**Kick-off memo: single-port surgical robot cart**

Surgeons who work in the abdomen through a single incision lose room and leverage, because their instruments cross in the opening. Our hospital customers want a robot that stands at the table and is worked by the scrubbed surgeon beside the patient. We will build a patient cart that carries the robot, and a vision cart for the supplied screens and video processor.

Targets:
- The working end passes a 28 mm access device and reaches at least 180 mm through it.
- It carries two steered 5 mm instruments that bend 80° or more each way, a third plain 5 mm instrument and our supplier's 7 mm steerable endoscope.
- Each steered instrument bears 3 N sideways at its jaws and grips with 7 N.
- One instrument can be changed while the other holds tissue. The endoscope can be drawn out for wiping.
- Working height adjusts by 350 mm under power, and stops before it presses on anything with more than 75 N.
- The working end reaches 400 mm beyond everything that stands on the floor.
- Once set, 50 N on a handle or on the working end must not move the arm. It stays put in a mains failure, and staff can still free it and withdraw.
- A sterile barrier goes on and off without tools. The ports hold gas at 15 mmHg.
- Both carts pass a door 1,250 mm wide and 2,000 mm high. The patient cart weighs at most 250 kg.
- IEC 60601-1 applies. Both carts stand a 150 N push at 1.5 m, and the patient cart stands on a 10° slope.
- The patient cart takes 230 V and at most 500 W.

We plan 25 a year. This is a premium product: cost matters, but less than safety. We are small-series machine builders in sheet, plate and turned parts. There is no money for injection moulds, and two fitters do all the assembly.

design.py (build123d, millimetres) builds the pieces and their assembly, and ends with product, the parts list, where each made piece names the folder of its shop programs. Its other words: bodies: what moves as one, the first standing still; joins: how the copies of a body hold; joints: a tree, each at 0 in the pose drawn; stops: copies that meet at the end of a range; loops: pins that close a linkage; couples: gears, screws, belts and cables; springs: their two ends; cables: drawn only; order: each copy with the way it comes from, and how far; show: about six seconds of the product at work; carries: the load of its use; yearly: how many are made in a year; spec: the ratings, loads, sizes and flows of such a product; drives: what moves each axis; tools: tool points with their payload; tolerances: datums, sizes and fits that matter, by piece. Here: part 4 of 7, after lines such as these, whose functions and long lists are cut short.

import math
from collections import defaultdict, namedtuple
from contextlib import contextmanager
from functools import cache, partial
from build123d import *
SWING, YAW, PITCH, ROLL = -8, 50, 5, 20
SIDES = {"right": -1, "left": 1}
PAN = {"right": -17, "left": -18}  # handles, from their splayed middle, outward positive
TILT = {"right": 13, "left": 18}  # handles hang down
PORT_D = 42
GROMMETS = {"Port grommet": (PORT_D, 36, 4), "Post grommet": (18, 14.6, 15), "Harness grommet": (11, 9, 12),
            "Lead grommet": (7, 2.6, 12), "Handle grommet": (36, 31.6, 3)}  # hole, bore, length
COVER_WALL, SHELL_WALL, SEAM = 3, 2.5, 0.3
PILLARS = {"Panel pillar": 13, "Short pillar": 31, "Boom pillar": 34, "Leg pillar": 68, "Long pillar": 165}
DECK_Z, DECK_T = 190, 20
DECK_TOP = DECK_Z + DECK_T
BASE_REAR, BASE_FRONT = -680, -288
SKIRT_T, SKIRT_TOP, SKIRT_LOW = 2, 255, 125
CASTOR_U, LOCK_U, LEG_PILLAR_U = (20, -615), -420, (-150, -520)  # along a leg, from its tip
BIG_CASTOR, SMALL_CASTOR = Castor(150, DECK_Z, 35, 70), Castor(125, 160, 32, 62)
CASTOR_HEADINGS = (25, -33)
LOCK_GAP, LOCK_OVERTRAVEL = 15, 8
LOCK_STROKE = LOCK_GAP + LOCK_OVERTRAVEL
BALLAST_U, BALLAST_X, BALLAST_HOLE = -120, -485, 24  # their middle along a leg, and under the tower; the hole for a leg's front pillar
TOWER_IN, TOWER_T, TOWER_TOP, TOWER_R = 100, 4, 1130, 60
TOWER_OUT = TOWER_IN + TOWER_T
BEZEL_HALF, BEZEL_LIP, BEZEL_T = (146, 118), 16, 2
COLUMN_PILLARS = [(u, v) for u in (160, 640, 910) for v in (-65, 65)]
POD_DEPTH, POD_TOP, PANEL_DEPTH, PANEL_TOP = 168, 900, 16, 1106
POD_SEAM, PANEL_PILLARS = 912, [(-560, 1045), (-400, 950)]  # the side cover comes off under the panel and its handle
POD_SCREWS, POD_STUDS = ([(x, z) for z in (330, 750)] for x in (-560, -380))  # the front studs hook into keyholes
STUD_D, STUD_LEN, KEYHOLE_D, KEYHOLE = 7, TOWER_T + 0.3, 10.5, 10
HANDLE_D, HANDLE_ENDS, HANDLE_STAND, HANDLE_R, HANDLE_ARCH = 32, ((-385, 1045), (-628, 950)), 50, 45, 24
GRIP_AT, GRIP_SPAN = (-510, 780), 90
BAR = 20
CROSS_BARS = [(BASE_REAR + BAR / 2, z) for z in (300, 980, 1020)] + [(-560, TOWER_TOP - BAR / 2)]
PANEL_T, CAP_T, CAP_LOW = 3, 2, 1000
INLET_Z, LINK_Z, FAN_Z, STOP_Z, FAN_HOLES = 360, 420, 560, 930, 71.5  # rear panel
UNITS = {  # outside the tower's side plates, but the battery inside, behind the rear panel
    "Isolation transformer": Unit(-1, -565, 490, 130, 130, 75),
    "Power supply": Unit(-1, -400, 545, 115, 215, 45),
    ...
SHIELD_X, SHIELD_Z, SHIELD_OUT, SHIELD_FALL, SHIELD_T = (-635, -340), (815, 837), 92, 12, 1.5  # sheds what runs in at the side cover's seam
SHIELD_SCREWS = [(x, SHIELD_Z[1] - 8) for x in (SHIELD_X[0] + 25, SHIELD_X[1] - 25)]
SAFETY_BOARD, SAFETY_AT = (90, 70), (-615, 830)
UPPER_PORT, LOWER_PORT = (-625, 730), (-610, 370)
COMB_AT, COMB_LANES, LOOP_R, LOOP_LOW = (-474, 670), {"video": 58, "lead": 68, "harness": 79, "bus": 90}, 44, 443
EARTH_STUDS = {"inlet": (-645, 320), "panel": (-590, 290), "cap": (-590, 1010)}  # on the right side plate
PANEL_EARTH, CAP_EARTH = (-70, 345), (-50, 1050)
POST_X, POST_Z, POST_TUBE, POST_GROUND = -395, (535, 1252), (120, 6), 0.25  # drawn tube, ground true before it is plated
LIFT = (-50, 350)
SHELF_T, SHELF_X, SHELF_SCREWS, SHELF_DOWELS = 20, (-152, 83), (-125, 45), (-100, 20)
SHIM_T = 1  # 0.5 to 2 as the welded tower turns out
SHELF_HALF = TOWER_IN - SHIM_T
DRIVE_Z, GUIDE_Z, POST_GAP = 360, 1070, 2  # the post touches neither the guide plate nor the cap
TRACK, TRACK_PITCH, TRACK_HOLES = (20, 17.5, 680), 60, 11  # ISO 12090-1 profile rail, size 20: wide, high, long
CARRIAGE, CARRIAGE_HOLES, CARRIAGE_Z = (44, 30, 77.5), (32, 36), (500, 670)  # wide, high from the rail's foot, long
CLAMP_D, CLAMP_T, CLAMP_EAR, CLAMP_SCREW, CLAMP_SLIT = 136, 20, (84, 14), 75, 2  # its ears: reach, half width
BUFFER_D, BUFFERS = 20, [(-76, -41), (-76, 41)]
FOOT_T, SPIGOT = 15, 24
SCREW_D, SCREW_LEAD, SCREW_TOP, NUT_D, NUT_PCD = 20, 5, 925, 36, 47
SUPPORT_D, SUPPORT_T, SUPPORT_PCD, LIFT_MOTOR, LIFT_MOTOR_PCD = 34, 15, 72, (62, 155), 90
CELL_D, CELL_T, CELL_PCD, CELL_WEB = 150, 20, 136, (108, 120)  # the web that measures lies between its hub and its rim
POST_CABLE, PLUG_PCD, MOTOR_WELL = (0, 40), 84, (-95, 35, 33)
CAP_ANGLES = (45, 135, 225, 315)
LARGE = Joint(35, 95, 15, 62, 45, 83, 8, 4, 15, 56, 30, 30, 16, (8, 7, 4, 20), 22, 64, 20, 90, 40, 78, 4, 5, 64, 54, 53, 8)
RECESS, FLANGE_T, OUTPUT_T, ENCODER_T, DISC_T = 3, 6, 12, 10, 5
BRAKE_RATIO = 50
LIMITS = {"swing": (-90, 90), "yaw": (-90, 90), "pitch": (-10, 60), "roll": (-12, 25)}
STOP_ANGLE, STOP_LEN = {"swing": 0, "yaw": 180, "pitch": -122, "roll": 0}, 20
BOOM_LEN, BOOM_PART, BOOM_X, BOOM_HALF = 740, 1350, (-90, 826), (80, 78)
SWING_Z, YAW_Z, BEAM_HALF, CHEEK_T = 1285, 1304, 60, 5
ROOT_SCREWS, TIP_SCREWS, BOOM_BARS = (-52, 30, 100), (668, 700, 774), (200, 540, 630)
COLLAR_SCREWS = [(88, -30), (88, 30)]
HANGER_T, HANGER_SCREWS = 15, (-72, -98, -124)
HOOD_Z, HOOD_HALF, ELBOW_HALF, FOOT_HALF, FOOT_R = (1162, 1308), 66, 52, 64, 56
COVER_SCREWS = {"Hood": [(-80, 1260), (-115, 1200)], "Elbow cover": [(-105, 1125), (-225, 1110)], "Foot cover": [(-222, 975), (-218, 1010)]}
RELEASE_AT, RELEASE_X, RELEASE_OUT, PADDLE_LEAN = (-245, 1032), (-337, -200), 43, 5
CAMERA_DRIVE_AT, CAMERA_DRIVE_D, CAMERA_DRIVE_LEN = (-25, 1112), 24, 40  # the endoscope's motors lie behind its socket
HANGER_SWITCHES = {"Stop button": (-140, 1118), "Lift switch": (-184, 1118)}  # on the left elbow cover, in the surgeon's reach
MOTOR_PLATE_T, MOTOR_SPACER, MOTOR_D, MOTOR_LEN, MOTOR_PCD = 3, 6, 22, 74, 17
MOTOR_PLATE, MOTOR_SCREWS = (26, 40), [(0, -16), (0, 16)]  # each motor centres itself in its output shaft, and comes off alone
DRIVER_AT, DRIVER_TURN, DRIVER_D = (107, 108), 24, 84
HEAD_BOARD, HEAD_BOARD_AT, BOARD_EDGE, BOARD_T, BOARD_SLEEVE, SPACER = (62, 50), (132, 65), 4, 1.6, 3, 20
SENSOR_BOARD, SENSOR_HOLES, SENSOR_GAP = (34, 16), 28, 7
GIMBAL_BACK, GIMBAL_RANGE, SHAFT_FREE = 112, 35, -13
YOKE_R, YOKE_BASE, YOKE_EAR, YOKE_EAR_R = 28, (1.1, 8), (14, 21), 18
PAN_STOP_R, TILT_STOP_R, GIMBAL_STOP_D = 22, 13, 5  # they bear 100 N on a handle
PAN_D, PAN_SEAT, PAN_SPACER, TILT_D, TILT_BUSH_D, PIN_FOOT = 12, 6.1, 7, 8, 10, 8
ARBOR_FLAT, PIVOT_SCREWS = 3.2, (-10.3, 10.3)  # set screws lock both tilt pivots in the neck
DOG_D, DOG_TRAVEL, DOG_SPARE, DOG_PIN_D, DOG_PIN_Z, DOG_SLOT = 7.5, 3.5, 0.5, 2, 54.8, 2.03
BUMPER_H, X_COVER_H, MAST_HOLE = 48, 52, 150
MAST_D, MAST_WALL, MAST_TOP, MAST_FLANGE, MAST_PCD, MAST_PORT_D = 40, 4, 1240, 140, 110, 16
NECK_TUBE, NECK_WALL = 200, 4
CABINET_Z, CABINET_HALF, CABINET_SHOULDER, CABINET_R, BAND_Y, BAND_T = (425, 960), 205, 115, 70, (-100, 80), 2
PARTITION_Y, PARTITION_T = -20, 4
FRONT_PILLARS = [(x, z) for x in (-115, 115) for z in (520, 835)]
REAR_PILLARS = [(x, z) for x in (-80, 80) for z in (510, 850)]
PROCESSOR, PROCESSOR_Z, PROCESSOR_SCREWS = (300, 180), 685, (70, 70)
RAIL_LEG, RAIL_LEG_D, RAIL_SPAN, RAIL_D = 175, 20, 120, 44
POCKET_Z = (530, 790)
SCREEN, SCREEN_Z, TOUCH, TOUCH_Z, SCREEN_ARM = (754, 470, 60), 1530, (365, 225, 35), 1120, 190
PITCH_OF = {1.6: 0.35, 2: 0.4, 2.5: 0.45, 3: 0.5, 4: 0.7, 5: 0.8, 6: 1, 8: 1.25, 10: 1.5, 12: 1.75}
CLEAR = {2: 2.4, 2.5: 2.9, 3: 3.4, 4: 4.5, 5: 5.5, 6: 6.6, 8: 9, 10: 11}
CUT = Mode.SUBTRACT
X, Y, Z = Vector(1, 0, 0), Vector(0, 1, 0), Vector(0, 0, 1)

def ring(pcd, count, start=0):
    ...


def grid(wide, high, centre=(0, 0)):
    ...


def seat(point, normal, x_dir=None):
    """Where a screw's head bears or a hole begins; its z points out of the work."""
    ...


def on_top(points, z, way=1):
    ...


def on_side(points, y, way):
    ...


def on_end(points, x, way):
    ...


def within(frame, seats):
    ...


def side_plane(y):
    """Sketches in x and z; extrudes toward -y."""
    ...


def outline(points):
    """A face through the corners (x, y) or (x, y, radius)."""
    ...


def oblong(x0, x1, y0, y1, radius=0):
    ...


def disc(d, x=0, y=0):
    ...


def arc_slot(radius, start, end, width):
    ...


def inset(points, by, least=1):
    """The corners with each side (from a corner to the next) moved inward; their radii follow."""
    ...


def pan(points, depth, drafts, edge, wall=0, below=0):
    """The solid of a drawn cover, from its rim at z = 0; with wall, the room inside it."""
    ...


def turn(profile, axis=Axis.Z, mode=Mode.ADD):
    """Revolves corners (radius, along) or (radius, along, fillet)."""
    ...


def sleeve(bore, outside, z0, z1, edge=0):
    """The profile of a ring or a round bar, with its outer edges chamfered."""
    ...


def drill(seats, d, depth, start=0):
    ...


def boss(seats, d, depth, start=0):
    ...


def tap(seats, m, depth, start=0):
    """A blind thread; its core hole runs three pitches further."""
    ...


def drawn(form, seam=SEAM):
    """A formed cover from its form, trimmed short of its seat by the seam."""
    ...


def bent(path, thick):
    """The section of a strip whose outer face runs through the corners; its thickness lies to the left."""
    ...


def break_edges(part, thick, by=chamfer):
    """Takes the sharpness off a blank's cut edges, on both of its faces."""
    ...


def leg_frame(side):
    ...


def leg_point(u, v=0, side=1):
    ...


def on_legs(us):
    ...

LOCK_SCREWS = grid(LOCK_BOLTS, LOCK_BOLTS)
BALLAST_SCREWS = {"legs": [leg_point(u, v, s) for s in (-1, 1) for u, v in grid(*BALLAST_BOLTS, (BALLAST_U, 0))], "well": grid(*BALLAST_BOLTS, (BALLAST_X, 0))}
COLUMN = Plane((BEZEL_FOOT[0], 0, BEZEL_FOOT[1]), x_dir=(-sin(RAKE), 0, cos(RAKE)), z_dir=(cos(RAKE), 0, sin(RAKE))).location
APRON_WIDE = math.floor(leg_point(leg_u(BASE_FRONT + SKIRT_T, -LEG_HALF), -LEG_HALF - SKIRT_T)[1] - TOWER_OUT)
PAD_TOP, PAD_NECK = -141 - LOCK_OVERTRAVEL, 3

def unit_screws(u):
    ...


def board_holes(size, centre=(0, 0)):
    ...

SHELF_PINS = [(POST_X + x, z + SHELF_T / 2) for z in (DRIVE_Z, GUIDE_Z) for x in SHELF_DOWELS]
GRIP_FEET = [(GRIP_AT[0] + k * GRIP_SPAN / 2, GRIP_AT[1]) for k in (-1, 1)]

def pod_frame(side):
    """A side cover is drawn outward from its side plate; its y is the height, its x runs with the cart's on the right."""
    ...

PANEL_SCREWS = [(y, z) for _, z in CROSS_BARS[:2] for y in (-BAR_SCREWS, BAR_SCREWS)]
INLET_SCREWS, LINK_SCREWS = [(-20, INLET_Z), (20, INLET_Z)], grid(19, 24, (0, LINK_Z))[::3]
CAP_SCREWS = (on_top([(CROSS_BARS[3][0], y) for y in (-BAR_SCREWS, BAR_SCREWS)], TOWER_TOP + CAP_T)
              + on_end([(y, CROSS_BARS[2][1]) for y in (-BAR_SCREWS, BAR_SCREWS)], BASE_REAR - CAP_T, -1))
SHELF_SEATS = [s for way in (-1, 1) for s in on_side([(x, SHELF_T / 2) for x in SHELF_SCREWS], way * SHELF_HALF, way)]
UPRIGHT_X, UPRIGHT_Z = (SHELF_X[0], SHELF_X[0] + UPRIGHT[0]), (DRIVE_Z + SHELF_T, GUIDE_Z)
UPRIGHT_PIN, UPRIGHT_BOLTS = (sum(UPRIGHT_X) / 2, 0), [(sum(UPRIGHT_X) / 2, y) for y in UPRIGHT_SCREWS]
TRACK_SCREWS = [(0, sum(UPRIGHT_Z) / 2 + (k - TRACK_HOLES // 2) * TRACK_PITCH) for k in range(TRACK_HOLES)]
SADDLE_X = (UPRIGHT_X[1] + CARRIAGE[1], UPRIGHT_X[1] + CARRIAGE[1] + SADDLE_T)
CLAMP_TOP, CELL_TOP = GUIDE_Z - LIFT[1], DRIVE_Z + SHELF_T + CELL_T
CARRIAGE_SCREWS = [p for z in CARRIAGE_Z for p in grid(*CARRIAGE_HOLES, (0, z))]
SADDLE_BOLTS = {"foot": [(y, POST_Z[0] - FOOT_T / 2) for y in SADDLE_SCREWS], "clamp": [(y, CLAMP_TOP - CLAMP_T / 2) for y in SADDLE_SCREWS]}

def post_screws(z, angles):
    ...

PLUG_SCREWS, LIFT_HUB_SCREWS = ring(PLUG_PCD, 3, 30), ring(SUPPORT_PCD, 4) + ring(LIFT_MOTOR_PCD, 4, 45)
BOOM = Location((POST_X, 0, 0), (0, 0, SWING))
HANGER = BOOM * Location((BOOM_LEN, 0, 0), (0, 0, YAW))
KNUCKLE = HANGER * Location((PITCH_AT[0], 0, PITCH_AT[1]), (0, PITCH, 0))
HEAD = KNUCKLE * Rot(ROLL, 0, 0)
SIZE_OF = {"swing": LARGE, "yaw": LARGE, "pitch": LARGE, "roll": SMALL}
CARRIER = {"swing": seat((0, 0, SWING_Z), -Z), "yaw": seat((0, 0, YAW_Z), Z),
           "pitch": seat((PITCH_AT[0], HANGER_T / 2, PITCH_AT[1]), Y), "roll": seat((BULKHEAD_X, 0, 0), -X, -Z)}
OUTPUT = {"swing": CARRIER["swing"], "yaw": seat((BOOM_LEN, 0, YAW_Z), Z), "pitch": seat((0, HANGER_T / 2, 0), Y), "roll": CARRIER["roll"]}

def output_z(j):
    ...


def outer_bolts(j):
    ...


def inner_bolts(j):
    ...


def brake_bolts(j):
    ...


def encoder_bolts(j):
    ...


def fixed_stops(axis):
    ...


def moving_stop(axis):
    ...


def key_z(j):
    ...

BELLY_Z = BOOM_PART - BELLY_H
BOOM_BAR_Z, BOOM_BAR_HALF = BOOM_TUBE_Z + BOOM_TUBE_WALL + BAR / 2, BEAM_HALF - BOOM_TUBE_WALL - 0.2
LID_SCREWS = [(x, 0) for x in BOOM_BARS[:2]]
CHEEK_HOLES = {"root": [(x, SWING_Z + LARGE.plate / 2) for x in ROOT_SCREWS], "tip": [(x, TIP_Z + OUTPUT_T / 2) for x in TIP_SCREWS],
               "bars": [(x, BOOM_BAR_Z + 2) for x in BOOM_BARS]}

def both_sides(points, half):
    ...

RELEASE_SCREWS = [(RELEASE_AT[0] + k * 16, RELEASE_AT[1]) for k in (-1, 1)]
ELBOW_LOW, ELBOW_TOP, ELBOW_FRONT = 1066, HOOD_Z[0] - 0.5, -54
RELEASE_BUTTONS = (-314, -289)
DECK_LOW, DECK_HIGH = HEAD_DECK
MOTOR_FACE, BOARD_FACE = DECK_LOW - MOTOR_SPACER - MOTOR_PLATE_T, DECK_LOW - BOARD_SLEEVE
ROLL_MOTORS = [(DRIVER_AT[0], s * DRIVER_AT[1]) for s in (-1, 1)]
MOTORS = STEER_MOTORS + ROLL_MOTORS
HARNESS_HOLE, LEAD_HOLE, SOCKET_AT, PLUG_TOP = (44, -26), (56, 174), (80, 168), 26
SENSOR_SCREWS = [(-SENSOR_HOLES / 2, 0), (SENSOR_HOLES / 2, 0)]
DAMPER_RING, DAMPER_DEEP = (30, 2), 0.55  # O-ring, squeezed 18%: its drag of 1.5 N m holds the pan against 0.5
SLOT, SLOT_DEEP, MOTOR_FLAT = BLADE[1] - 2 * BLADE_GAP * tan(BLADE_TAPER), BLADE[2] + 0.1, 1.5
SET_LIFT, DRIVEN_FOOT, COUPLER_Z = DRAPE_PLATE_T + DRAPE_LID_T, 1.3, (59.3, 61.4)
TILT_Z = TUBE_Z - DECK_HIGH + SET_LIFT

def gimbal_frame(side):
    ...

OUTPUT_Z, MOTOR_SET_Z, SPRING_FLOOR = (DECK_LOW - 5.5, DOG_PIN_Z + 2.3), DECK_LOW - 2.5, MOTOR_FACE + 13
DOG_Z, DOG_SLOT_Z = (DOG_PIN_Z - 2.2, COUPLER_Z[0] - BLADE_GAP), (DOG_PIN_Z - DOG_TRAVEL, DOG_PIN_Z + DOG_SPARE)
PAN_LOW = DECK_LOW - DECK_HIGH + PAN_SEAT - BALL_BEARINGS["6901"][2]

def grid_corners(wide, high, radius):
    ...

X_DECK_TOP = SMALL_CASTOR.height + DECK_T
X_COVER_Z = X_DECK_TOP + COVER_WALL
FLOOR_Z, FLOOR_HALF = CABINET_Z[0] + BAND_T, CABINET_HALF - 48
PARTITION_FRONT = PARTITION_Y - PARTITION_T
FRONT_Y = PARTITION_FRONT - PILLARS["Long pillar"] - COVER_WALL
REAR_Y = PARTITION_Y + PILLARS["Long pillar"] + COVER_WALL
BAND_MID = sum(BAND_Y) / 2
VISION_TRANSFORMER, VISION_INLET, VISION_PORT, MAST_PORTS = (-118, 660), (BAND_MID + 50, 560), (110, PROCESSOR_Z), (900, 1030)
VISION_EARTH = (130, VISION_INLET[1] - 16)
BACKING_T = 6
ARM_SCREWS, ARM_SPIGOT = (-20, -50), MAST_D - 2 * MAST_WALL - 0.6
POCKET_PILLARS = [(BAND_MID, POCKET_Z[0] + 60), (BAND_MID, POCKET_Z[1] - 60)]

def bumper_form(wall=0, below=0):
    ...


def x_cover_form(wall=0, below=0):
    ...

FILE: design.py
def make_vision_bumper():
    with BuildPart() as part:
        drawn(bumper_form)
        drill(on_top([(0, 0)], BUMPER_H), MAST_HOLE, COVER_WALL)
    return part.part


def make_vision_base_cover():
    with BuildPart() as part:
        drawn(x_cover_form, 0.1)
        drill(on_top([(0, 0)], X_COVER_H), MAST_HOLE, COVER_WALL)
    return part.part


NECK_HIGH = CABINET_Z[0] - 1 - X_COVER_Z - X_COVER_H


def make_vision_neck():
    with BuildPart() as part:
        turn(sleeve(NECK_TUBE - 2 * NECK_WALL, NECK_TUBE, 0, NECK_HIGH))
    return part.part


def make_mast():
    with BuildPart() as part:
        turn(sleeve(MAST_D - 2 * MAST_WALL, MAST_D, X_DECK_TOP + 1, MAST_TOP))
        drill(on_side([(0, z) for z in MAST_PORTS], MAST_D / 2, 1), MAST_PORT_D, 10)
        drill(on_side([(0, MAST_TOP + z) for z in ARM_SCREWS], MAST_D / 2, 1), CLEAR[6], 10)
    return part.part


def make_mast_flange():
    with BuildPart() as part:
        extrude(disc(MAST_FLANGE) - disc(MAST_D + 0.3), 15)
        drill(on_top(ring(MAST_PCD, 4, 45), 15), 8, 15)
    return part.part


def cabinet_plan():
    low, top = CABINET_Z
    half = [(CABINET_HALF, low, 46), (CABINET_HALF, top - CABINET_SHOULDER, CABINET_R), (CABINET_HALF - CABINET_SHOULDER, top, CABINET_R)]
    return half + [(-x, z, r) for x, z, r in reversed(half)]


def rail_frame(side):
    return seat((side * (CABINET_HALF - CABINET_SHOULDER / 2), BAND_MID, CABINET_Z[1] - CABINET_SHOULDER / 2), (side, 0, 1), Y)


RAIL_FEET = [(-RAIL_SPAN / 2, 0), (RAIL_SPAN / 2, 0)]
VISION_INLET_SEAT = seat((CABINET_HALF, *VISION_INLET), X, Y)
VISION_LINK_SEAT = VISION_INLET_SEAT * Pos(0, LINK_Z - INLET_Z)


def make_cabinet_band():
    path = [(FLOOR_HALF - 25, CABINET_Z[0]), *cabinet_plan(), (25 - FLOOR_HALF, CABINET_Z[0])]
    with BuildPart() as part:
        extrude(side_plane(BAND_Y[1]) * bent(path, BAND_T), BAND_Y[1] - BAND_Y[0])
        break_edges(part, BAND_T)
        drill(on_top([(0, 0)], CABINET_Z[1]), MAST_D + 0.3, BAND_T)
        drill([s for side in (-1, 1) for s in within(rail_frame(side), on_top(RAIL_FEET, 0))], CLEAR[8], BAND_T)
        drill(on_end(POCKET_PILLARS, -CABINET_HALF, -1), CLEAR[5], BAND_T)
        extrude(VISION_INLET_SEAT * oblong(-14.5, 14.5, -24.5, 24.5, 2), -BAND_T, mode=CUT)
        drill(within(VISION_INLET_SEAT, on_top([(y, 0) for y, _ in INLET_SCREWS], 0)), CLEAR[3], BAND_T)
        drill([VISION_LINK_SEAT], 22.5, BAND_T)
        drill(within(VISION_LINK_SEAT, on_top([(y, z - LINK_Z) for y, z in LINK_SCREWS], 0)), CLEAR[3], BAND_T)
    return part.part


def make_cabinet_floor():
    with BuildPart() as part:
        extrude(oblong(-FLOOR_HALF, FLOOR_HALF, *BAND_Y, 3) - disc(MAST_D + 0.3), PARTITION_T)
    return part.part


def make_cabinet_partition():
    transformer = [(VISION_TRANSFORMER[0] + x, VISION_TRANSFORMER[1] + z) for x, z in unit_screws(UNITS["Isolation transformer"])]
    with BuildPart() as part:
        extrude(outline(inset(cabinet_plan(), [BAND_T + 0.2] * 5 + [BAND_T + PARTITION_T])), PARTITION_T)
        drill(on_top(FRONT_PILLARS + REAR_PILLARS + grid(*PROCESSOR_SCREWS, (0, PROCESSOR_Z)) + [VISION_EARTH], PARTITION_T), CLEAR[5], PARTITION_T)
        drill(on_top(transformer, PARTITION_T), 4, PARTITION_T)
        drill(on_top([VISION_PORT], PARTITION_T), PORT_D, PARTITION_T)
    return part.part


FRONT_DEPTH, REAR_DEPTH = BAND_Y[0] - 0.5 - FRONT_Y, REAR_Y - BAND_Y[1] - 0.5


def cabinet_front_form(wall=0, below=0):
    return pan(cabinet_plan(), FRONT_DEPTH, 7, 30, wall, below)


def cabinet_rear_form(wall=0, below=0):
    return pan(cabinet_plan(), REAR_DEPTH, 7, 30, wall, below)


def make_cabinet_front():
    wide, high = (v / 2 + 2 for v in PROCESSOR)
    with BuildPart() as part:
        drawn(cabinet_front_form)
        extrude(Pos(0, PROCESSOR_Z, FRONT_DEPTH) * oblong(-wide, wide, -high, high, 6), -COVER_WALL, mode=CUT)
    return part.part


def make_cabinet_rear():
    with BuildPart() as part:
        drawn(cabinet_rear_form)
        drill(on_top(REAR_PILLARS, REAR_DEPTH), CLEAR[5], COVER_WALL)
        drill(on_top([(x, z) for x in range(-60, 61, 20) for z in (560, 580, 780, 800)], REAR_DEPTH), 8, COVER_WALL)  # vents
    return part.part


def cabinet_pocket_form(wall=0, below=0):
    return pan(grid_corners(BAND_Y[1] - BAND_Y[0] - 10, POCKET_Z[1] - POCKET_Z[0], 40), PILLARS["Short pillar"] + COVER_WALL, 20, 20, wall, below)


def make_cabinet_pocket():
    with BuildPart() as part:
        drawn(cabinet_pocket_form)
    return part.part


def make_rail_leg():
    with BuildPart() as part:
        turn(sleeve(0, RAIL_LEG_D, 0, RAIL_LEG))
        tap(on_top([(0, 0)], 0, -1), 8, 20)
    return part.part


def make_rail_backing():
    """Spreads a handle leg's moment over the thin band."""
    with BuildPart() as part:
        extrude(oblong(-28, 28, -35, 35, 5) - disc(CLEAR[8]), BACKING_T)
    return part.part


def make_rail_grip():
    half = RAIL_SPAN / 2 + 34
    with BuildPart() as part:
        turn([(0, -half), (RAIL_D / 2, -half, 18), (RAIL_D / 2, half, 18), (0, half)], Axis.X)
        drill(on_top(RAIL_FEET, -RAIL_D / 2, -1), RAIL_LEG_D + 0.2, RAIL_D / 2 + 5)
    return part.part


def make_video_processor():
    wide, high = (v / 2 for v in PROCESSOR)
    deep = PARTITION_FRONT - FRONT_Y + 2
    with BuildPart() as part:
        extrude(oblong(-wide, wide, -high, high, 4), deep)
        extrude(oblong(10 - wide, -50, 20 - high, high - 20, 4), 1, mode=CUT)  # its back is recessed where the transformer's screws end
        drill(on_top(grid(*PROCESSOR_SCREWS), 0, -1), 5, 10)
        for points, d in (([(80, 30), (80, -30), (20, 0)], 28), ([(-25, 0), (-60, 0)], 18), ([(-110, 30), (-110, -30)], 12)):
            boss(on_top(points, deep + 3), d, 3)
            drill(on_top(points, deep + 3), d - 5, 14)
    return part.part


def make_rack_handle():
    high = PROCESSOR[1] / 2 - 6
    with BuildPart() as part:
        extrude(Plane.YZ.offset(-7) * (outline([(-high, 0), (high, 0), (high, 28, 14), (-high, 28, 14)]) - oblong(12 - high, high - 12, -10, 18, 6)), 14)
    return part.part


def make_touch_mount():
    with BuildPart() as part:
        extrude(oblong(-60, 60, -60, 60, 8), PARTITION_T)
        drill(on_top(grid(100, 100), PARTITION_T), CLEAR[4], PARTITION_T)  # VESA 100
    return part.part


def make_screen(size, vesa):
    wide, high, deep = size[0] / 2, size[1] / 2, size[2]
    with BuildPart() as part:
        loft([oblong(-0.7 * wide, 0.7 * wide, -0.7 * high, 0.7 * high, 12), Pos(0, 0, deep / 2) * oblong(-wide, wide, -high, high, 12)], ruled=True)
        extrude(Pos(0, 0, deep / 2) * oblong(-wide, wide, -high, high, 12), deep / 2)
        extrude(Pos(0, 0, deep) * oblong(20 - wide, wide - 20, 24 - high, high - 20, 2), -2, mode=CUT)
        drill(on_top(grid(*vesa), 0, -1), 4, 10)
    return part.part


SCREEN_BACK, SCREEN_SWIVEL = -60, 90


def make_screen_arm():
    with BuildPart() as part:
        extrude(oblong(-24, SCREEN_ARM - 10, -24, 24, 22), 46)
        turn(sleeve(0, ARM_SPIGOT, -70, 0))
        drill(on_side([(0, z) for z in ARM_SCREWS], ARM_SPIGOT / 2, 1), 6, 16)
        extrude(disc(80.2, SCREEN_ARM), 46, mode=CUT)
    return part.part


def make_screen_head():
    z = SCREEN_Z - MAST_TOP
    with BuildPart() as part:
        extrude(disc(80, SCREEN_ARM), 50)
        lug = 180 - SCREEN_SWIVEL - math.degrees(math.asin(29 / 44))  # meets the arm before the screen's lead is taut
        extrude(Pos(SCREEN_ARM, 0) * arc_slot(44, -lug, lug, 10), 12)
        extrude(side_plane(20) * outline([(SCREEN_ARM - 25, 50), (SCREEN_ARM + 25, 50), (SCREEN_ARM + 25, 100, 30), (20, z + 40, 20), (-30, z - 10, 20), (SCREEN_ARM - 25, 80, 20)]), 40)
        extrude(side_plane(-20) * disc(50, 0, z), -SCREEN_BACK - 24)
        extrude(side_plane(SCREEN_BACK + 4) * oblong(-112, 112, z - 62, z + 62, 10), 4)
        drill(on_side(grid(200, 100, (0, z)), SCREEN_BACK + 4, 1), CLEAR[4], 4)  # VESA 200 x 100
    return part.part


# ================================================================ where each copy stands, and the order of assembly
PLACES, BODIES, JOINS, STANDARD, STEPS = defaultdict(list), defaultdict(list), [], {}, [[]]
JOINTS, STOPS, COUPLES, DRIVES, LOOPS, SPRINGS, CABLES = [], [], [], [], [], [], []
FASTENERS = {"Cap": "ISO4762 M", "Button": "ISO7380 M", "Flat": "ISO10642 M", "Set": "ISO4026 M", "Tapping": "TAPPING ", "Thumb": "DIN 464 thumb screw M"}


def numbers(vector):
    return [round(v, 10) for v in vector]


def point(frame, x=0, y=0, z=0):
    return numbers((frame * Pos(x, y, z)).position)


def way(frame, direction):
    return numbers((frame * Pos(direction)).position - frame.position)


def place(piece, body, frame):
    PLACES[piece].append(frame)
    BODIES[body].append(name := f"{piece}-{len(PLACES[piece])}")
    return name


def step(names, direction, travel, then=None):
    """The way out of its place: along a direction, and then by a further move."""
    path = {"path": [numbers(Vector(direction) * travel), numbers(then)]} if then else {"from": direction, "travel": travel}
    STEPS[-1].append({"put": names, **path})


def fit(piece, body, frame, come=Z, travel=60, to=None, by=None, then=None):
    """Places a copy, which comes along a direction of its own frame, and joins it to others."""
    name = place(piece, body, frame)
    step([name], way(frame, come), travel, then)
    JOINS.extend([name, other, by] for other in ([to] if isinstance(to, str) else to or []))
    return name


def fit_all(piece, body, frames, come=Z, travel=60, to=None, by=None, then=None):
    """Several copies; those that come the same way share a step."""
    names, ways = [place(piece, body, f) for f in frames], defaultdict(list)
    for name, frame in zip(names, frames):
        ways[tuple(way(frame, come))].append(name)
    for direction, together in ways.items():
        step(together, list(direction), travel, then)
    JOINS.extend([name, to, by] for name in names if to)
    return names


def fit_unit(frame, parts, come=Z, travel=60):
    """The parts of one bought unit, each (piece, body) or (piece, body, place in the frame)."""
    names = [place(piece, body, frame * (at[0] if at else Pos())) for piece, body, *at in parts]
    step(names, way(frame, come), travel)
    return names


def screws(kind, m, length, body, seats, travel=None, then=None):
    piece = f"{kind} screw {'' if kind == 'Tapping' else 'M'}{m}x{length}"
    STANDARD[piece] = {"bought": f"{FASTENERS[kind]}{m}x{length}"}
    if kind == "Thumb":
        STANDARD[piece] |= {"material": "stainless steel 303", "finish": "stainless steel", "threads": [thread(m, (0, 0, 0), (0, 0, -length), True)]}
    return fit_all(piece, body, seats, travel=travel or length + 2, then=then)


def dowels(d, length, body, frames, into, by="press", then=None):
    STANDARD[piece := f"Dowel {d}x{length}"] = {"bought": f"ISO2338 {d}x{length}"}
    return fit_all(piece, body, frames, Z, length + 6 * bool(then) + 2, into, by, then)


def nuts(m, body, seats, travel=12):
    STANDARD[piece := f"Nut M{m}"] = {"bought": f"ISO4032 M{m}"}
    return fit_all(piece, body, seats, Z, travel)


def grommets(name, body, seats, into):
    return fit_all(name, body, seats, Z, GROMMETS[name][2] + 4, into, "press")


def fit_in_place(piece, body, frame, how, glued_to=()):
    STEPS[-1].append({"put": [name := place(piece, body, frame)], "in_place": how})
    JOINS.extend([name, other, "glue"] for other in glued_to)
    return name


def ball_bearing(name, frame, inner_body, outer_body, housing, come=Z, travel=14):
    for side in ("inner", "outer"):
        STANDARD[f"Bearing {name} {side} ring"] = {"bought": f"BEARING {name}"}
    inner, outer = fit_unit(frame, [(f"Bearing {name} inner ring", inner_body), (f"Bearing {name} outer ring", outer_body)], come, travel)
    JOINS.append([outer, housing, "press"])
    return inner


def thread(m, start, end, male=False, pitch=None):
    return {"male": male, "d": m, "pitch": pitch or PITCH_OF[m], "from": list(start), "to": list(end)}


def tapped(points, m, z0, z1):
    return [thread(m, (x, y, z0), (x, y, z1)) for x, y in points]


@contextmanager
def group(name, direction, travel, then=None):
    """What is built aside first, and then brought in as one."""
    STEPS.append([])
    yield
    steps = STEPS.pop()
    STEPS[-1].append({"group": name, "steps": steps})
    step([f"@{name}"], numbers(direction), travel, then)


def joint(name, kind, on, moves, frame, axis, span=None, **more):
    JOINTS.append({"name": name, "type": kind, "on": on, "moves": moves, "at": point(frame), "axis": way(frame, axis), **more})
    if span:
        JOINTS[-1]["range"] = [round(v, 3) for v in span]


def stops(name, span, low, high=None):
    STOPS.extend({"joint": name, "at": round(at, 3), "between": pair} for at, pair in zip(span, (low, high or low)))


def pulled(follows, drive, ratio):
    COUPLES.append({"follows": follows, "drive": drive, "ratio": round(ratio, 5), "cable": True})


def cover_pillars(piece, body, cover, frames):
    return fit_all(piece, body, frames, -Z, 20, cover, "glue")


def castors(label, size, frames):
    for k, frame in enumerate(frames, 1):
        name = f"{label.lower()} castor {k}"
        axle = Pos(-size.trail, 0, size.wheel / 2 - size.height) * Rot(90, 0, 0)
        fit_unit(frame, [(f"{label} castor stem", "cart"), (f"{label} castor body", f"{name} body"), (f"{label} castor wheels", f"{name} wheels", axle),
                         (f"{label} castor tyre", f"{name} wheels", axle), (f"{label} castor tyre", f"{name} wheels", axle * Rot(180, 0, 0))], -Z, 30)
        joint(f"{name} swivel", "hinge", "cart", f"{name} body", frame, Z)
        joint(f"{name} roll", "hinge", f"{name} body", f"{name} wheels", frame * axle, -Z)


def build_base():
    deck = fit("Base deck", "cart", Pos(0, 0, DECK_Z))
    plates = [fit(f"{name.title()} side plate", "cart", side_plane(s * (TOWER_IN + TOWER_T / 2) + TOWER_T / 2).location, Y, 60, deck, "weld") for name, s in SIDES.items()]
    for name, s in SIDES.items():
        fit(f"{name.title()} leg skirt", "cart", leg_frame(s), Z, 160, deck, "weld")
        fit("Front apron", "cart", seat((BASE_FRONT, s * (TOWER_OUT + APRON_WIDE / 2 + 0.2), 0), X, Y), Y, 160, deck, "weld")
    fit("Column bezel", "cart", COLUMN, Z, 60, plates, "weld")
    fit("Rear apron", "cart", seat((BASE_REAR, 0, 0), -X, Z), Z, 40, deck, "weld")
    fit("Ballast plate", "cart", Pos(BALLAST_X, 0, DECK_Z - DECK_T), -Z, 120)
    screws("Cap", 10, 35, "cart", on_top(BALLAST_SCREWS["well"], DECK_Z - DECK_T, -1))
    for k in (0, 1):
        fit_all("Ballast plate", "cart", [leg_frame(s) * Pos(BALLAST_U, 0, DECK_TOP + k * DECK_T) for s in (-1, 1)], Z, 60)
    screws("Cap", 10, 55, "cart", on_top(BALLAST_SCREWS["legs"], DECK_TOP + 2 * DECK_T))
    castors("Cart", BIG_CASTOR, [Location((x, y, DECK_Z), (0, 0, heading)) for (x, y), heading in zip(on_legs(CASTOR_U), 2 * CASTOR_HEADINGS)])
    for name, s in SIDES.items():
        frame = leg_frame(s) * Location((LOCK_U, 0, DECK_Z), (0, 0, 90 * s))
        lock, spring = f"{name} floor lock", f"{name} floor pad"
        case, plunger, pad = fit_unit(frame, [("Floor lock", "cart"), ("Floor plunger", lock), ("Floor pad", spring)], -Z, 120)
        screws("Cap", 8, 20, "cart", within(frame, on_top(LOCK_SCREWS, -6, -1)))
        joint(lock, "slide", "cart", lock, frame * Pos(0, 0, -120), -Z, (0, LOCK_STROKE), holds_by=[case, plunger], after={spring: LOCK_OVERTRAVEL})
        joint(spring, "slide", lock, spring, frame * Pos(0, 0, PAD_TOP - PAD_NECK / 2), Z, (0, LOCK_OVERTRAVEL), holds_by="load")  # the floor pushes it up against its spring
        stops(lock, (0, LOCK_STROKE), [case, plunger])
        stops(spring, (0, LOCK_OVERTRAVEL), [plunger, pad])
    for name, s in SIDES.items():
        with group(f"{name} base cover", Z, 48, Y * s * 500):
            cover = fit(f"{name.title()} base cover", "cart", Pos(0, 0, SKIRT_TOP))
            feet = [leg_point(u, 0, s) for u in LEG_PILLAR_U]
            cover_pillars("Leg pillar", "cart", cover, on_top(feet, DECK_TOP))
        screws("Cap", 5, 30, "cart", on_top(feet, DECK_Z, -1))
    with group("column cover", way(COLUMN, Z), 60):
        cover = fit("Column cover", "cart", COLUMN)
        cover_pillars("Short pillar", "cart", cover, within(COLUMN, on_top(COLUMN_PILLARS, 0)))
    screws("Cap", 5, 12, "cart", within(COLUMN, on_top(COLUMN_PILLARS, -BEZEL_T, -1)))


def fix_shelf(z):
    fit_all("Shelf shim", "cart", [Pos(POST_X, 0, z) * side_plane(y).location for y in (TOWER_IN, -SHELF_HALF)], Y, 30)
    screws("Cap", 6, 16, "cart", within(Pos(POST_X, 0, z), [s * Pos(0, 0, SHIM_T + TOWER_T) for s in SHELF_SEATS]))


def build_lift():
    """Built on the bench as one, and let down between the side plates."""
    axis = Pos(POST_X, 0, 0)
    low, cell, foot, collar, top = (axis * Pos(0, 0, z) for z in (DRIVE_Z, CELL_TOP, POST_Z[0], CLAMP_TOP, GUIDE_Z))
    with group("lift", Z, 940):
        plate = fit("Drive plate", "cart", low)
        fit("Load cell", "cart", cell)
        screws("Cap", 6, 35, "cart", within(cell, on_top(ring(CELL_PCD, 6), 0)))
        fit_unit(cell, [("Screw support", "cart"), ("Ball screw", "lift screw"), ("Ball nut", "post", Pos(0, 0, POST_Z[0] - FOOT_T - CELL_TOP))], Z, 80)
        screws("Cap", 5, 25, "cart", within(cell, on_top(ring(SUPPORT_PCD, 4), SUPPORT_T)))
        motor = fit_unit(under := cell * Pos(0, 0, -CELL_T), [("Lift motor", "cart"), ("Lift motor output", "lift screw")], -Z, 60)
        screws("Cap", 5, 25, "cart", within(under, on_top(ring(LIFT_MOTOR_PCD, 4, 45), -8, -1)))
        buffer = fit_all("Lift buffer", "cart", within(low, on_top(BUFFERS, SHELF_T)), Z, 20)[0]
        dowels(6, 20, "cart", within(low, on_top([UPRIGHT_PIN], SHELF_T - 12)), plate)
        with group("lift guide", Z, 20):
            fit("Lift upright", "cart", axis)
            fit_unit(axis * Pos(UPRIGHT_X[1], 0, 0), [("Lift rail", "cart"), *[("Lift carriage", "post", Pos(0, 0, z)) for z in CARRIAGE_Z]], X, 20)
            screws("Cap", 6, 50, "cart", within(axis, on_end(TRACK_SCREWS, UPRIGHT_X[0], -1)))
            saddle = fit("Lift saddle", "post", axis, X, 20)
            screws("Cap", 5, 12, "post", within(axis, on_end(CARRIAGE_SCREWS, SADDLE_X[1] - 5.5, 1)), 20)
        screws("Cap", 8, 35, "cart", within(low, on_top(UPRIGHT_BOLTS, 0, -1)))
        with group("post foot", Z, 560):
            sole = fit("Post foot", "post", foot)
            grommets("Post grommet", "post", within(foot, on_top([POST_CABLE], -FOOT_T, -1)), sole)
            grommets("Post grommet", "post", within(foot, on_top([POST_CABLE], SPIGOT)), fit("Post plug", "post", foot))
            screws("Cap", 6, 35, "post", within(foot, on_top(PLUG_SCREWS, SPIGOT)))
        screws("Cap", 6, 25, "post", within(axis, on_end(SADDLE_BOLTS["foot"], SADDLE_X[0], -1)))
        screws("Cap", 6, 20, "post", within(foot, on_top(ring(NUT_PCD, 4, 45), -FOOT_T - 10, -1)))
        clamp = fit("Post clamp", "post", collar, Z, 400)
        fit("Post", "post", foot, Z, 560, clamp, "clamp")
        screws("Flat", 5, 16, "post", within(foot, post_screws(SPIGOT / 2, CAP_ANGLES)))
        screws("Cap", 6, 25, "post", within(collar, on_side([(CLAMP_SCREW, -CLAMP_T / 2)], CLAMP_EAR[1], 1)))
        screws("Cap", 6, 25, "post", within(axis, on_end(SADDLE_BOLTS["clamp"], SADDLE_X[0], -1)))
        with group("guide plate", Z, 200):
            lid = fit("Guide plate", "cart", top)
            dowels(6, 20, "cart", within(top, on_top([UPRIGHT_PIN], 12, -1)), lid)
        screws("Cap", 8, 35, "cart", within(top, on_top(UPRIGHT_BOLTS, SHELF_T)))
    for z in (DRIVE_Z, GUIDE_Z):
        fix_shelf(z)
    dowels(6, 16, "cart", on_side(SHELF_PINS, TOWER_OUT - 16, 1), "Left side plate-1")
    joint("lift", "slide", "cart", "post", axis * Pos(UPRIGHT_X[1] + TRACK[1] / 2, 0, sum(CARRIAGE_Z) / 2), Z, LIFT)
    joint("lift screw", "hinge", "cart", "lift screw", cell, Z)
    stops("lift", LIFT, [saddle, buffer], [clamp, lid])
    COUPLES.append({"follows": "lift screw", "drive": "lift", "ratio": -360 / SCREW_LEAD, "between": ["Ball screw-1", "Ball nut-1"], "unit": True})
    # The post, the arm and the drive weigh 440 N on the load cell. The drive stops and backs off when that changes by 50 N,
    # and limits its current to 1000 N at the nut. The arm's 150 N m put 880 N on each carriage: balls, wipers and cables drag with 14 N.
    DRIVES.append({"joint": "lift", "by": motor, "rated": 1000, "peak": 1000, "speed": 25, "brake": True})


def unit_frame(name):
    u = UNITS[name]
    facing = u.side * u.out
    return seat((u.x, u.side * (TOWER_OUT if u.out > 0 else TOWER_IN), u.z), Y * facing, X * -facing)


SAFETY_FRAME = seat((SAFETY_AT[0], TOWER_IN - SPACER, SAFETY_AT[1]), -Y)
REAR = seat((BASE_REAR, 0, 0), -X, -Y)


def mount_unit(name, frame):
    inside = UNITS[name].out < 0
    fit(name, "cart", frame, Z, 3 if inside else 60, then=-X * 200 if inside else None)
    screws("Cap", 4, 6, "cart", within(frame, on_top(unit_screws(UNITS[name]), 2)))


def fit_sockets(frame, thick):
    holes = [(y, z - INLET_Z) for y, z in INLET_SCREWS + LINK_SCREWS]
    fit("Mains inlet", "cart", frame, Z, 50)
    fit("Link socket", "cart", frame * Pos(0, LINK_Z - INLET_Z), Z, 40)
    screws("Cap", 3, 10, "cart", within(frame, on_top(holes, 3)))
    nuts(3, "cart", within(frame, on_top(holes, -thick, -1)), 40)


def earth_stud(frame, thick):
    """The paint is masked under its toothed washer, and it holds nothing else."""
    screws("Button", 5, 12, "cart", within(frame, on_top([(0, 0)], -thick, -1)))
    fit("Earth lock washer", "cart", frame, Z, 12)
    fit("Earth lug", "cart", frame * Pos(0, 0, 0.6), Z, 12)
    nuts(5, "cart", [frame * Pos(0, 0, 1.4)])


def fit_switch(name, body, frame, thick):
    fit(name, body, frame)
    fit("Switch nut", body, frame * Pos(0, 0, -thick - 6), -Z)


def cover_tower(name, s):
    fit("Drip shield", "cart", Location((sum(SHIELD_X) / 2, s * TOWER_OUT, 0), (0, 0, 90 - 90 * s)), Y)
    screws("Cap", 4, 6, "cart", on_side(SHIELD_SCREWS, s * (TOWER_OUT + SHIELD_T), s))
    with group(f"{name} tower panel", Y * s, 40):
        panel = fit(f"{name.title()} tower panel", "cart", pod_frame(s))
        cover_pillars("Panel pillar", "cart", panel, on_side(PANEL_PILLARS, s * TOWER_OUT, s))
        grommets("Handle grommet", "cart", on_side(HANDLE_ENDS, s * (TOWER_OUT + PANEL_DEPTH), s), panel)
    screws("Cap", 5, 16, "cart", on_side(PANEL_PILLARS, s * TOWER_IN, -s))
    (x0, z0), (x1, z1) = HANDLE_ENDS
    fit("Push handle", "cart", seat(((x0 + x1) / 2, s * TOWER_OUT, (z0 + z1) / 2), Y * s, Vector(x0 - x1, 0, z0 - z1) * -s))
    screws("Cap", 8, 20, "cart", on_side(HANDLE_ENDS, s * TOWER_IN, -s), 30, -X * 400)
    with group(f"{name} side cover", -X, KEYHOLE, Y * s * 300):
        cover = fit(f"{name.title()} side cover", "cart", pod_frame(s))
        cover_pillars("Long pillar", "cart", cover, on_side(POD_SCREWS + POD_STUDS, s * TOWER_OUT, s))
        studs = on_side(POD_STUDS, s * TOWER_OUT, -s)
        fit_all("Stud sleeve", "cart", studs, Z, 10)
        screws("Button", 5, 16, "cart", [stud * Pos(0, 0, STUD_LEN) for stud in studs])
        with group(f"{name} side grip", Y * s, 30):
            grip = fit("Side grip", "cart", seat((GRIP_AT[0], s * (TOWER_OUT + POD_DEPTH), GRIP_AT[1]), Y * s))
            inserts("cart", grip, on_side(GRIP_FEET, s * (TOWER_OUT + POD_DEPTH), -s))
        screws("Cap", 5, 12, "cart", on_side(GRIP_FEET, s * (TOWER_OUT + POD_DEPTH - COVER_WALL), -s))
    screws("Cap", 5, 16, "cart", on_side(POD_SCREWS, s * TOWER_IN, -s))

def build_tower():
    for name in UNITS:
        mount_unit(name, unit_frame(name))
    for stud in on_side(EARTH_STUDS.values(), -TOWER_IN, 1):
        earth_stud(stud, TOWER_T)
    for name, s in SIDES.items():
        grommets("Port grommet", "cart", on_side([UPPER_PORT, LOWER_PORT], s * TOWER_OUT, s), f"{name.title()} side plate-1")
    fit("Cable comb", "cart", *on_side([COMB_AT], TOWER_IN, -1), Z, 3, then=-X * 250)
    screws("Cap", 4, 12, "cart", on_side([COMB_AT], TOWER_OUT, 1))
    fit_all("Board spacer", "cart", within(SAFETY_FRAME, on_top(board_holes(SAFETY_BOARD), -SPACER)), Z, 12)
    fit("Safety board", "cart", SAFETY_FRAME, Z, 20)
    screws("Cap", 3, 6, "cart", within(SAFETY_FRAME, on_top(board_holes(SAFETY_BOARD), BOARD_T)), 40)
    for k, (x, z) in enumerate(CROSS_BARS):
        fit("Cross bar", "cart", Location((x, 0, z), (0, 90 * (k < 3), 0)), Z * (1 if k == 3 else -1), 40)
    screws("Cap", 6, 16, "cart", both_sides(CROSS_BARS, TOWER_OUT))
    for name, s in SIDES.items():
        cover_tower(name, s)
    with group("rear panel", -X, 80):
        fit("Rear panel", "cart", REAR)
        fit_sockets(REAR * Pos(0, INLET_Z, PANEL_T), PANEL_T)
        earth_stud(*on_end([PANEL_EARTH], BASE_REAR, 1), PANEL_T)
        fit_switch("Stop button", "cart", REAR * Pos(0, STOP_Z, PANEL_T), PANEL_T)
        fit("Tower fan", "cart", REAR * Pos(0, FAN_Z, -25), -Z)
        screws("Button", 4, 12, "cart", within(REAR, on_top(grid(FAN_HOLES, FAN_HOLES, (0, FAN_Z)), PANEL_T)))
    screws("Button", 5, 12, "cart", within(REAR, on_top(PANEL_SCREWS, PANEL_T)))
    with group("tower cap", Z, 240):
        fit("Tower cap", "cart", Pos())
        earth_stud(*on_end([CAP_EARTH], BASE_REAR, 1), CAP_T)
    screws("Button", 5, 12, "cart", CAP_SCREWS)


def inserts(body, into, seats, m=5, length=10):
    STANDARD[piece := f"Insert M{m}x{length}"] = {"bought": f"INSERT M{m}x{length}"}
    fit_all(piece, body, seats, Z, length + 4, into, "press")


POSE = {"swing": SWING, "yaw": YAW, "pitch": PITCH, "roll": ROLL}
LINKS = {"swing": ("boom", BOOM, "post", Pos(POST_X, 0, 0)), "yaw": ("hanger", HANGER, "boom", BOOM),
         "pitch": ("hanger", HANGER, "knuckle", KNUCKLE), "roll": ("head", HEAD, "knuckle", KNUCKLE)}  # carrier, then output
ARM_PARTS = {}


def joint_frames(axis):
    _, carrier, _, output = LINKS[axis]
    return carrier * CARRIER[axis], output * OUTPUT[axis]


def build_joint(axis, plate):
    """Bearing, spindle, reducer, brake and encoder on a carrier plate."""
    j, (fixed, _, turning, _), (a, b) = SIZE_OF[axis], LINKS[axis], joint_frames(axis)
    size, face, back, turned = "Large" if j is LARGE else "Small", j.wide - RECESS, -j.plate - j.brake_len, a.inverse() * b
    proud = output_z(j) - 4
    pins = dowels(j.stop_d, 2 * proud, fixed, within(a, on_top(fixed_stops(axis), -proud)), plate)
    fit_unit(a, [(f"{size} bearing outer ring", fixed), (f"{size} bearing inner ring", turning, turned)], Z, 20)
    screws("Cap", j.m, 4 * j.m + 4, fixed, within(a, on_top(outer_bolts(j), face - 1.1 * j.m)))
    shaft = fit(f"{size} spindle", turning, b, Z, 100)
    fit(f"{size} key", turning, b * seat((j.shaft / 2 - j.key[2], 0, key_z(j)), X, Z), Z, j.key[2] + 1, then=Vector(way(b, -Z)) * 60)
    rotor = f"{axis} brake rotor"
    _, *mesh = fit_unit(a, [(f"{size} circular spline", fixed), (f"{size} wave generator", rotor), (f"{size} flexspline", turning, turned)], -Z, 70)
    brake = fit_unit(a, [(f"{size} brake", fixed), (f"{size} brake rotor", rotor)], -Z, 40)
    screws("Cap", j.brake_m, 10 * j.brake_m, fixed, within(a, on_top(brake_bolts(j), back, -1)))
    encoder = fit_unit(a, [(f"{size} encoder", fixed), (f"{size} encoder ring", turning, turned)], -Z, 20)
    JOINS.append([encoder[1], shaft, "glue"])
    screws("Cap", 3, 12, fixed, within(a, on_top(encoder_bolts(j), back - ENCODER_T + 3, -1)))
    ARM_PARTS[axis] = {"brake": brake, "mesh": mesh, "pins": pins}


def output_pin(axis, plate):
    j, b = SIZE_OF[axis], joint_frames(axis)[1]
    return dowels(j.stop_d, STOP_LEN, LINKS[axis][2], within(b, on_top([moving_stop(axis)], output_z(j) + OUTPUT_T - 1, -1)), plate)[0]


def bolt_output(axis):
    j, b = SIZE_OF[axis], joint_frames(axis)[1]
    screws("Cap", j.m, 25, LINKS[axis][2], within(b, on_top(inner_bolts(j), output_z(j) + OUTPUT_T - j.m)))


def arm_joint(axis, on, moves, direction, pin, **more):
    span, parts = [limit - POSE[axis] for limit in LIMITS[axis]], ARM_PARTS[axis]
    joint(axis, "hinge", on, moves, joint_frames(axis)[0] * Pos(0, 0, 4), direction, span, holds_by=parts["brake"], **more)
    stops(axis, span, *([p, pin] for p in parts["pins"][::-1 if axis == "yaw" else 1]))
    j, rotor = SIZE_OF[axis], f"{axis} brake rotor"
    joint(rotor, "hinge", LINKS[axis][0], rotor, joint_frames(axis)[0] * Pos(0, 0, -j.plate - j.gear_len - DISC_T / 2), -Z if axis == "yaw" else Z)
    COUPLES.append({"follows": rotor, "drive": axis, "ratio": -BRAKE_RATIO, "between": parts["mesh"], "unit": True})


def build_boom():
    with group("boom", Z, 60):
        root = fit("Boom root plate", "boom", BOOM)
        build_joint("swing", root)
        with group("post cap", -Z, 40):
            swing_pin = output_pin("swing", fit("Post cap", "post", Pos(POST_X, 0, 0)))
        bolt_output("swing")
        fit("Boom cheek", "boom", BOOM * side_plane(-BEAM_HALF).location)
        tip = fit("Boom tip plate", "boom", BOOM, Y)
        yaw_pin = output_pin("yaw", tip)
        with group("boom tube", way(BOOM, Y), 140):
            fit("Boom tube", "boom", BOOM)
            for x, come in zip(BOOM_BARS, (-X, X, X)):
                fit("Boom bar", "boom", BOOM * Pos(x, 0, BOOM_BAR_Z), come, 130)
        fit("Boom cheek", "boom", BOOM * side_plane(BEAM_HALF + CHEEK_T).location, -Z)
        for length, holes in ((16, CHEEK_HOLES["root"] + CHEEK_HOLES["tip"]), (20, CHEEK_HOLES["bars"])):
            screws("Button", 5, length, "boom", within(BOOM, both_sides(holes, BEAM_HALF + CHEEK_T)))
        fit("Boom belly", "boom", BOOM * Pos(0, 0, BOOM_PART) * Rot(180, 0, 0), Z, 140)
        fit("Boom collar", "boom", BOOM * Pos(0, 0, BELLY_Z - 0.5) * Rot(180, 0, 0), Z, 100)
        screws("Cap", 4, 12, "boom", within(BOOM, on_top(COLLAR_SCREWS, SWING_Z - 4, -1)))
    screws("Flat", 5, 16, "post", within(Pos(POST_X, 0, 0), post_screws(POST_Z[1] - SPIGOT / 2, CAP_ANGLES)))
    with group("hanger", -Z, 60):
        build_joint("yaw", fit("Hanger top plate", "hanger", HANGER))
        with group("hanger plate", -Z, 30):
            build_joint("pitch", fit("Hanger plate", "hanger", HANGER))
        screws("Cap", 8, 25, "hanger", within(HANGER, on_top([(x, 0) for x in HANGER_SCREWS], YAW_Z - 8)))
    bolt_output("yaw")
    with group("boom lid", Z, 80):
        lid = fit("Boom lid", "boom", BOOM * Pos(0, 0, BOOM_PART))
        cover_pillars("Boom pillar", "boom", lid, within(BOOM, on_top(LID_SCREWS, BOOM_BAR_Z + BAR / 2)))
    screws("Button", 5, 40, "boom", within(BOOM, on_top(LID_SCREWS, BELLY_Z, -1)))
    raised = {"lift": LIFT[1]}
    arm_joint("swing", "post", "boom", -Z, swing_pin, after=raised)
    arm_joint("yaw", "boom", "hanger", Z, yaw_pin, after=raised)


RELEASE = HANGER * Pos(0, -RELEASE_OUT, RELEASE_AT[1])
CAMERA_SOCKET = HANGER * seat((ELBOW_FRONT, *CAMERA_DRIVE_AT), X)


def cover_hanger():
    for name, s in SIDES.items():
        for part, points in COVER_SCREWS.items():
            piece = f"{name.title()} {part.lower()}"
            if piece == "Left elbow cover":
                with group("switch cover", way(HANGER, Y), 70):
                    fit(piece, "hanger", HANGER)
                    for switch, at in HANGER_SWITCHES.items():
                        fit_switch(switch, "hanger", *within(HANGER, on_side([at], ELBOW_HALF, 1)), SHELL_WALL)
            else:
                fit(piece, "hanger", HANGER, Y * s, 70)
            screws("Cap", 4, 10, "hanger", within(HANGER, on_side(points, s * (HANGER_T / 2 + 4), s)))
        if s < 0:
            socket, _ = fit_unit(CAMERA_SOCKET, [("Camera socket", "hanger"), ("Camera plug", "hanger")], Z, CAMERA_DRIVE_LEN + 5)
            JOINS.append([socket, "Right elbow cover-1", "glue"])
            with group("release grip", way(HANGER, -Y), 70):
                grip = fit("Release grip", "hanger", RELEASE)
                inserts("hanger", grip, within(HANGER, on_side(RELEASE_SCREWS, -HANGER_T / 2, 1)))
                fit_all("Release button", "hanger", within(RELEASE, on_top([(b, 0) for b in RELEASE_BUTTONS], 13)), Z, 20, grip, "glue")
                fit("Release paddle", "hanger", RELEASE * Pos(RELEASE_AT[0], -12, 0), -Y, 20, grip, "glue")
            screws("Cap", 5, 22, "hanger", within(HANGER, on_side(RELEASE_SCREWS, HANGER_T / 2, 1)))


def board_frame(side, level):
    return HEAD * seat((HEAD_BOARD_AT[0], side * HEAD_BOARD_AT[1], BOARD_FACE - SPACER - level * (SPACER + BOARD_T)), -Z)


AXES = [f"{name} {axis}" for name in SIDES for axis in ("finger pitch", "finger yaw")] + [f"{name} instrument roll" for name in SIDES]  # as MOTORS
COUPLINGS = [HEAD * Location((x, y, 0), (0, 0, -math.copysign(DRIVER_TURN, y) * ((x, y) in ROLL_MOTORS))) for x, y in MOTORS]


def yoke_frame(name):
    return HEAD * gimbal_frame(SIDES[name]) * Rot(0, 0, -SIDES[name] * PAN[name])


def neck_frame(name):
    return yoke_frame(name) * Pos(0, 0, TILT_Z) * Rot(0, -TILT[name], 0)


def pan_sensor(name):
    return HEAD * gimbal_frame(SIDES[name]) * Pos(0, 0, DECK_LOW - DECK_HIGH)


def tilt_sensor(name):
    return yoke_frame(name) * seat((0, SIDES[name] * YOKE_EAR[1], TILT_Z), Y * SIDES[name], Z)


def sensor_socket(name):
    return HEAD * Pos(SOCKET_AT[0], SIDES[name] * SOCKET_AT[1], DECK_HIGH + SET_LIFT)


def fit_sensor(body, face):
    """An angle sensor's board, chip inward, on spacers over a face."""
    fit_all("Sensor spacer", body, within(face, on_top(SENSOR_SCREWS, 0)), Z, 5)
    fit("Sensor board", body, face * Pos(0, 0, SENSOR_GAP + BOARD_T) * Rot(180, 0, 0), -Z, 10)


def build_gimbal(name, deck):
    s, base, yoke, neck = SIDES[name], HEAD * gimbal_frame(SIDES[name]), yoke_frame(name), neck_frame(name)
    pans, tilts, up = f"{name} yoke", f"{name} instrument box", Vector(way(HEAD, Z))
    race = ball_bearing("6901", yoke * Pos(0, 0, PAN_LOW), pans, "head", deck, -Z)
    shaft = fit("Pan shaft", pans, yoke, -Z, 20, race, "press")
    fit("Sensor magnet", pans, yoke * Pos(0, 0, PAN_LOW - 4), -Z, 5, shaft, "glue")
    fit("Pan spacer", pans, yoke * Pos(0, 0, YOKE_BASE[0] - PAN_SPACER), Z, 14)
    pan_pin = dowels(GIMBAL_STOP_D, 18, "head", within(base, on_top([(PAN_STOP_R, 0)], YOKE_BASE[1] - 19)), deck)[0]
    damper = fit("Pan damper ring", "head", base * Pos(0, 0, (YOKE_BASE[0] - DAMPER_DEEP) / 2), Z, 10)
    fit("Pan washer", "head", base, Z, 10)
    with group(f"{name} yoke", up, 15):
        bracket = fit("Gimbal yoke", pans, yoke)
        fit_all("Tilt bush", pans, [yoke * seat((0, k * YOKE_EAR[0], TILT_Z), Y * -k) for k in (-1, 1)], Z, 8, bracket, "press", up * 60)
    screws("Button", 6, 12, pans, within(yoke, on_top([(0, 0)], YOKE_BASE[1])), 70)
    fit_sensor("head", pan_sensor(name) * Rot(180, 0, 0))
    screws("Cap", 2, 14, "head", within(pan_sensor(name), on_top(SENSOR_SCREWS, -SENSOR_GAP - BOARD_T, -1)))
    step([arm := place("Gimbal neck", tilts, neck)], numbers(up), 45)
    pivot = dowels(TILT_D, 16, tilts, within(neck, on_side([(0, 0)], s * PIN_FOOT, s)), arm)[0]
    fit("Tilt magnet", tilts, neck * seat((0, s * (PIN_FOOT + 16), 0), Y * s), Z, 5, pivot, "glue")
    tilt_pin = dowels(GIMBAL_STOP_D, 12, tilts, within(neck, both_sides([(-TILT_STOP_R, 0)], PIN_FOOT)), arm, then=up * 80)[0]
    ear, arbor = yoke * seat((0, -s * YOKE_EAR[1], TILT_Z), Y * -s, Z), neck * seat((0, -s * YOKE_EAR[1], 0), Y * -s, Z)
    balancer = fit_unit(ear, [(f"{name.title()} balancer case", pans), (f"{name.title()} balancer arbor", tilts, ear.inverse() * arbor)], Z, 18)
    screws("Set", 3, 6, tilts, [neck * seat((0, y, (TILT_D / 2 if y * s > 0 else ARBOR_FLAT) + 6), Z) for y in PIVOT_SCREWS], 12)
    screws("Cap", 2, 8, pans, within(ear, on_top(SENSOR_SCREWS, 2)))
    fit_sensor(pans, tilt_sensor(name))
    fit("Sensor cap", pans, tilt_sensor(name), Z, 16)
    screws("Cap", 2, 18, pans, within(tilt_sensor(name), on_top(SENSOR_SCREWS, SENSOR_GAP + BOARD_T + 3.8)))
    grommets("Lead grommet", "head", within(HEAD, on_top([(LEAD_HOLE[0], s * LEAD_HOLE[1])], DECK_HIGH)), deck)
    fit("Contact block", "head", sensor_socket(name) * Pos(0, 0, -SET_LIFT), Z, 22, deck, "glue")
    level = {"lift": LIFT[1], "roll": -ROLL}
    for axis, on, moves, frame, direction, pose, holds, pair in (("pan", "head", pans, base, Z * -s, PAN, [damper, bracket], [pan_pin, bracket]),
                                                                 ("tilt", pans, tilts, neck, -Y, TILT, balancer, [tilt_pin, bracket])):
        span = [k * GIMBAL_RANGE - pose[name] for k in (-1, 1)]
        joint(f"{name} handle {axis}", "hinge", on, moves, frame, direction, span, holds_by=holds, after=level)
        stops(f"{name} handle {axis}", span, pair)


def build_drive(axis, spot, plate, deck):
    """An output shaft with its sprung dog, and under it a motor that comes off by two screws and a set screw."""
    with group(f"{axis} output", way(HEAD, -Z), 24):
        shaft = fit("Output shaft", axis, spot)
        JOINS.append([shaft, ball_bearing("6800", spot * Pos(0, 0, DECK_LOW + 3), axis, "head", deck, travel=20), "press"])
    with group(f"{axis} motor", way(HEAD, -Z), 20):
        fit("Motor plate", "head", plate)
        motor = fit_unit(plate, [("Gear motor", "head"), ("Gear motor shaft", axis, plate.inverse() * spot * Pos(0, 0, MOTOR_FACE))], -Z, 20)
        screws("Flat", 2, 6, "head", within(plate, on_top(ring(MOTOR_PCD, 3), MOTOR_PLATE_T)))
        fit_all("Motor spacer", "head", within(plate, on_top(MOTOR_SCREWS, MOTOR_PLATE_T)), Z, 8)
    screws("Cap", 3, 14, "head", within(plate, on_top(MOTOR_SCREWS, 0, -1)))
    screws("Set", 3, 6, axis, within(spot, on_end([(0, MOTOR_SET_Z)], MOTOR_FLAT + 6, 1)))
    fit("Lip seal", "head", spot * Pos(0, 0, DECK_HIGH - 3), Z, 12, deck, "press")
    spring = fit("Dog spring", axis, spot * Pos(0, 0, SPRING_FLOOR), Z, 18)
    dog = fit("Drive dog", body := f"{axis} dog", spot, Z, 10)
    pin = dowels(DOG_PIN_D, 10, body, within(spot, on_side([(0, DOG_PIN_Z)], -5, 1)), dog)[0]
    joint(body, "slide", axis, body, spot * Pos(0, 0, DOG_PIN_Z), Z, span := (-DOG_TRAVEL, 0))
    stops(body, span, [pin, shaft], [dog, f"Sterile coupler-{AXES.index(axis) + 1}"])
    SPRINGS.append({"copy": spring, "from": [axis, point(spot, z=SPRING_FLOOR)], "to": [body, point(spot, z=DOG_Z[0])]})
    DRIVES.append({"joint": axis, "by": motor, "rated": 0.5, "peak": 0.5, "speed": 180 if "roll" in axis else 90, "brake": False})
    if "finger" in axis:
        DRIVES[-1]["with"] = AXES[AXES.index(axis) ^ 1]
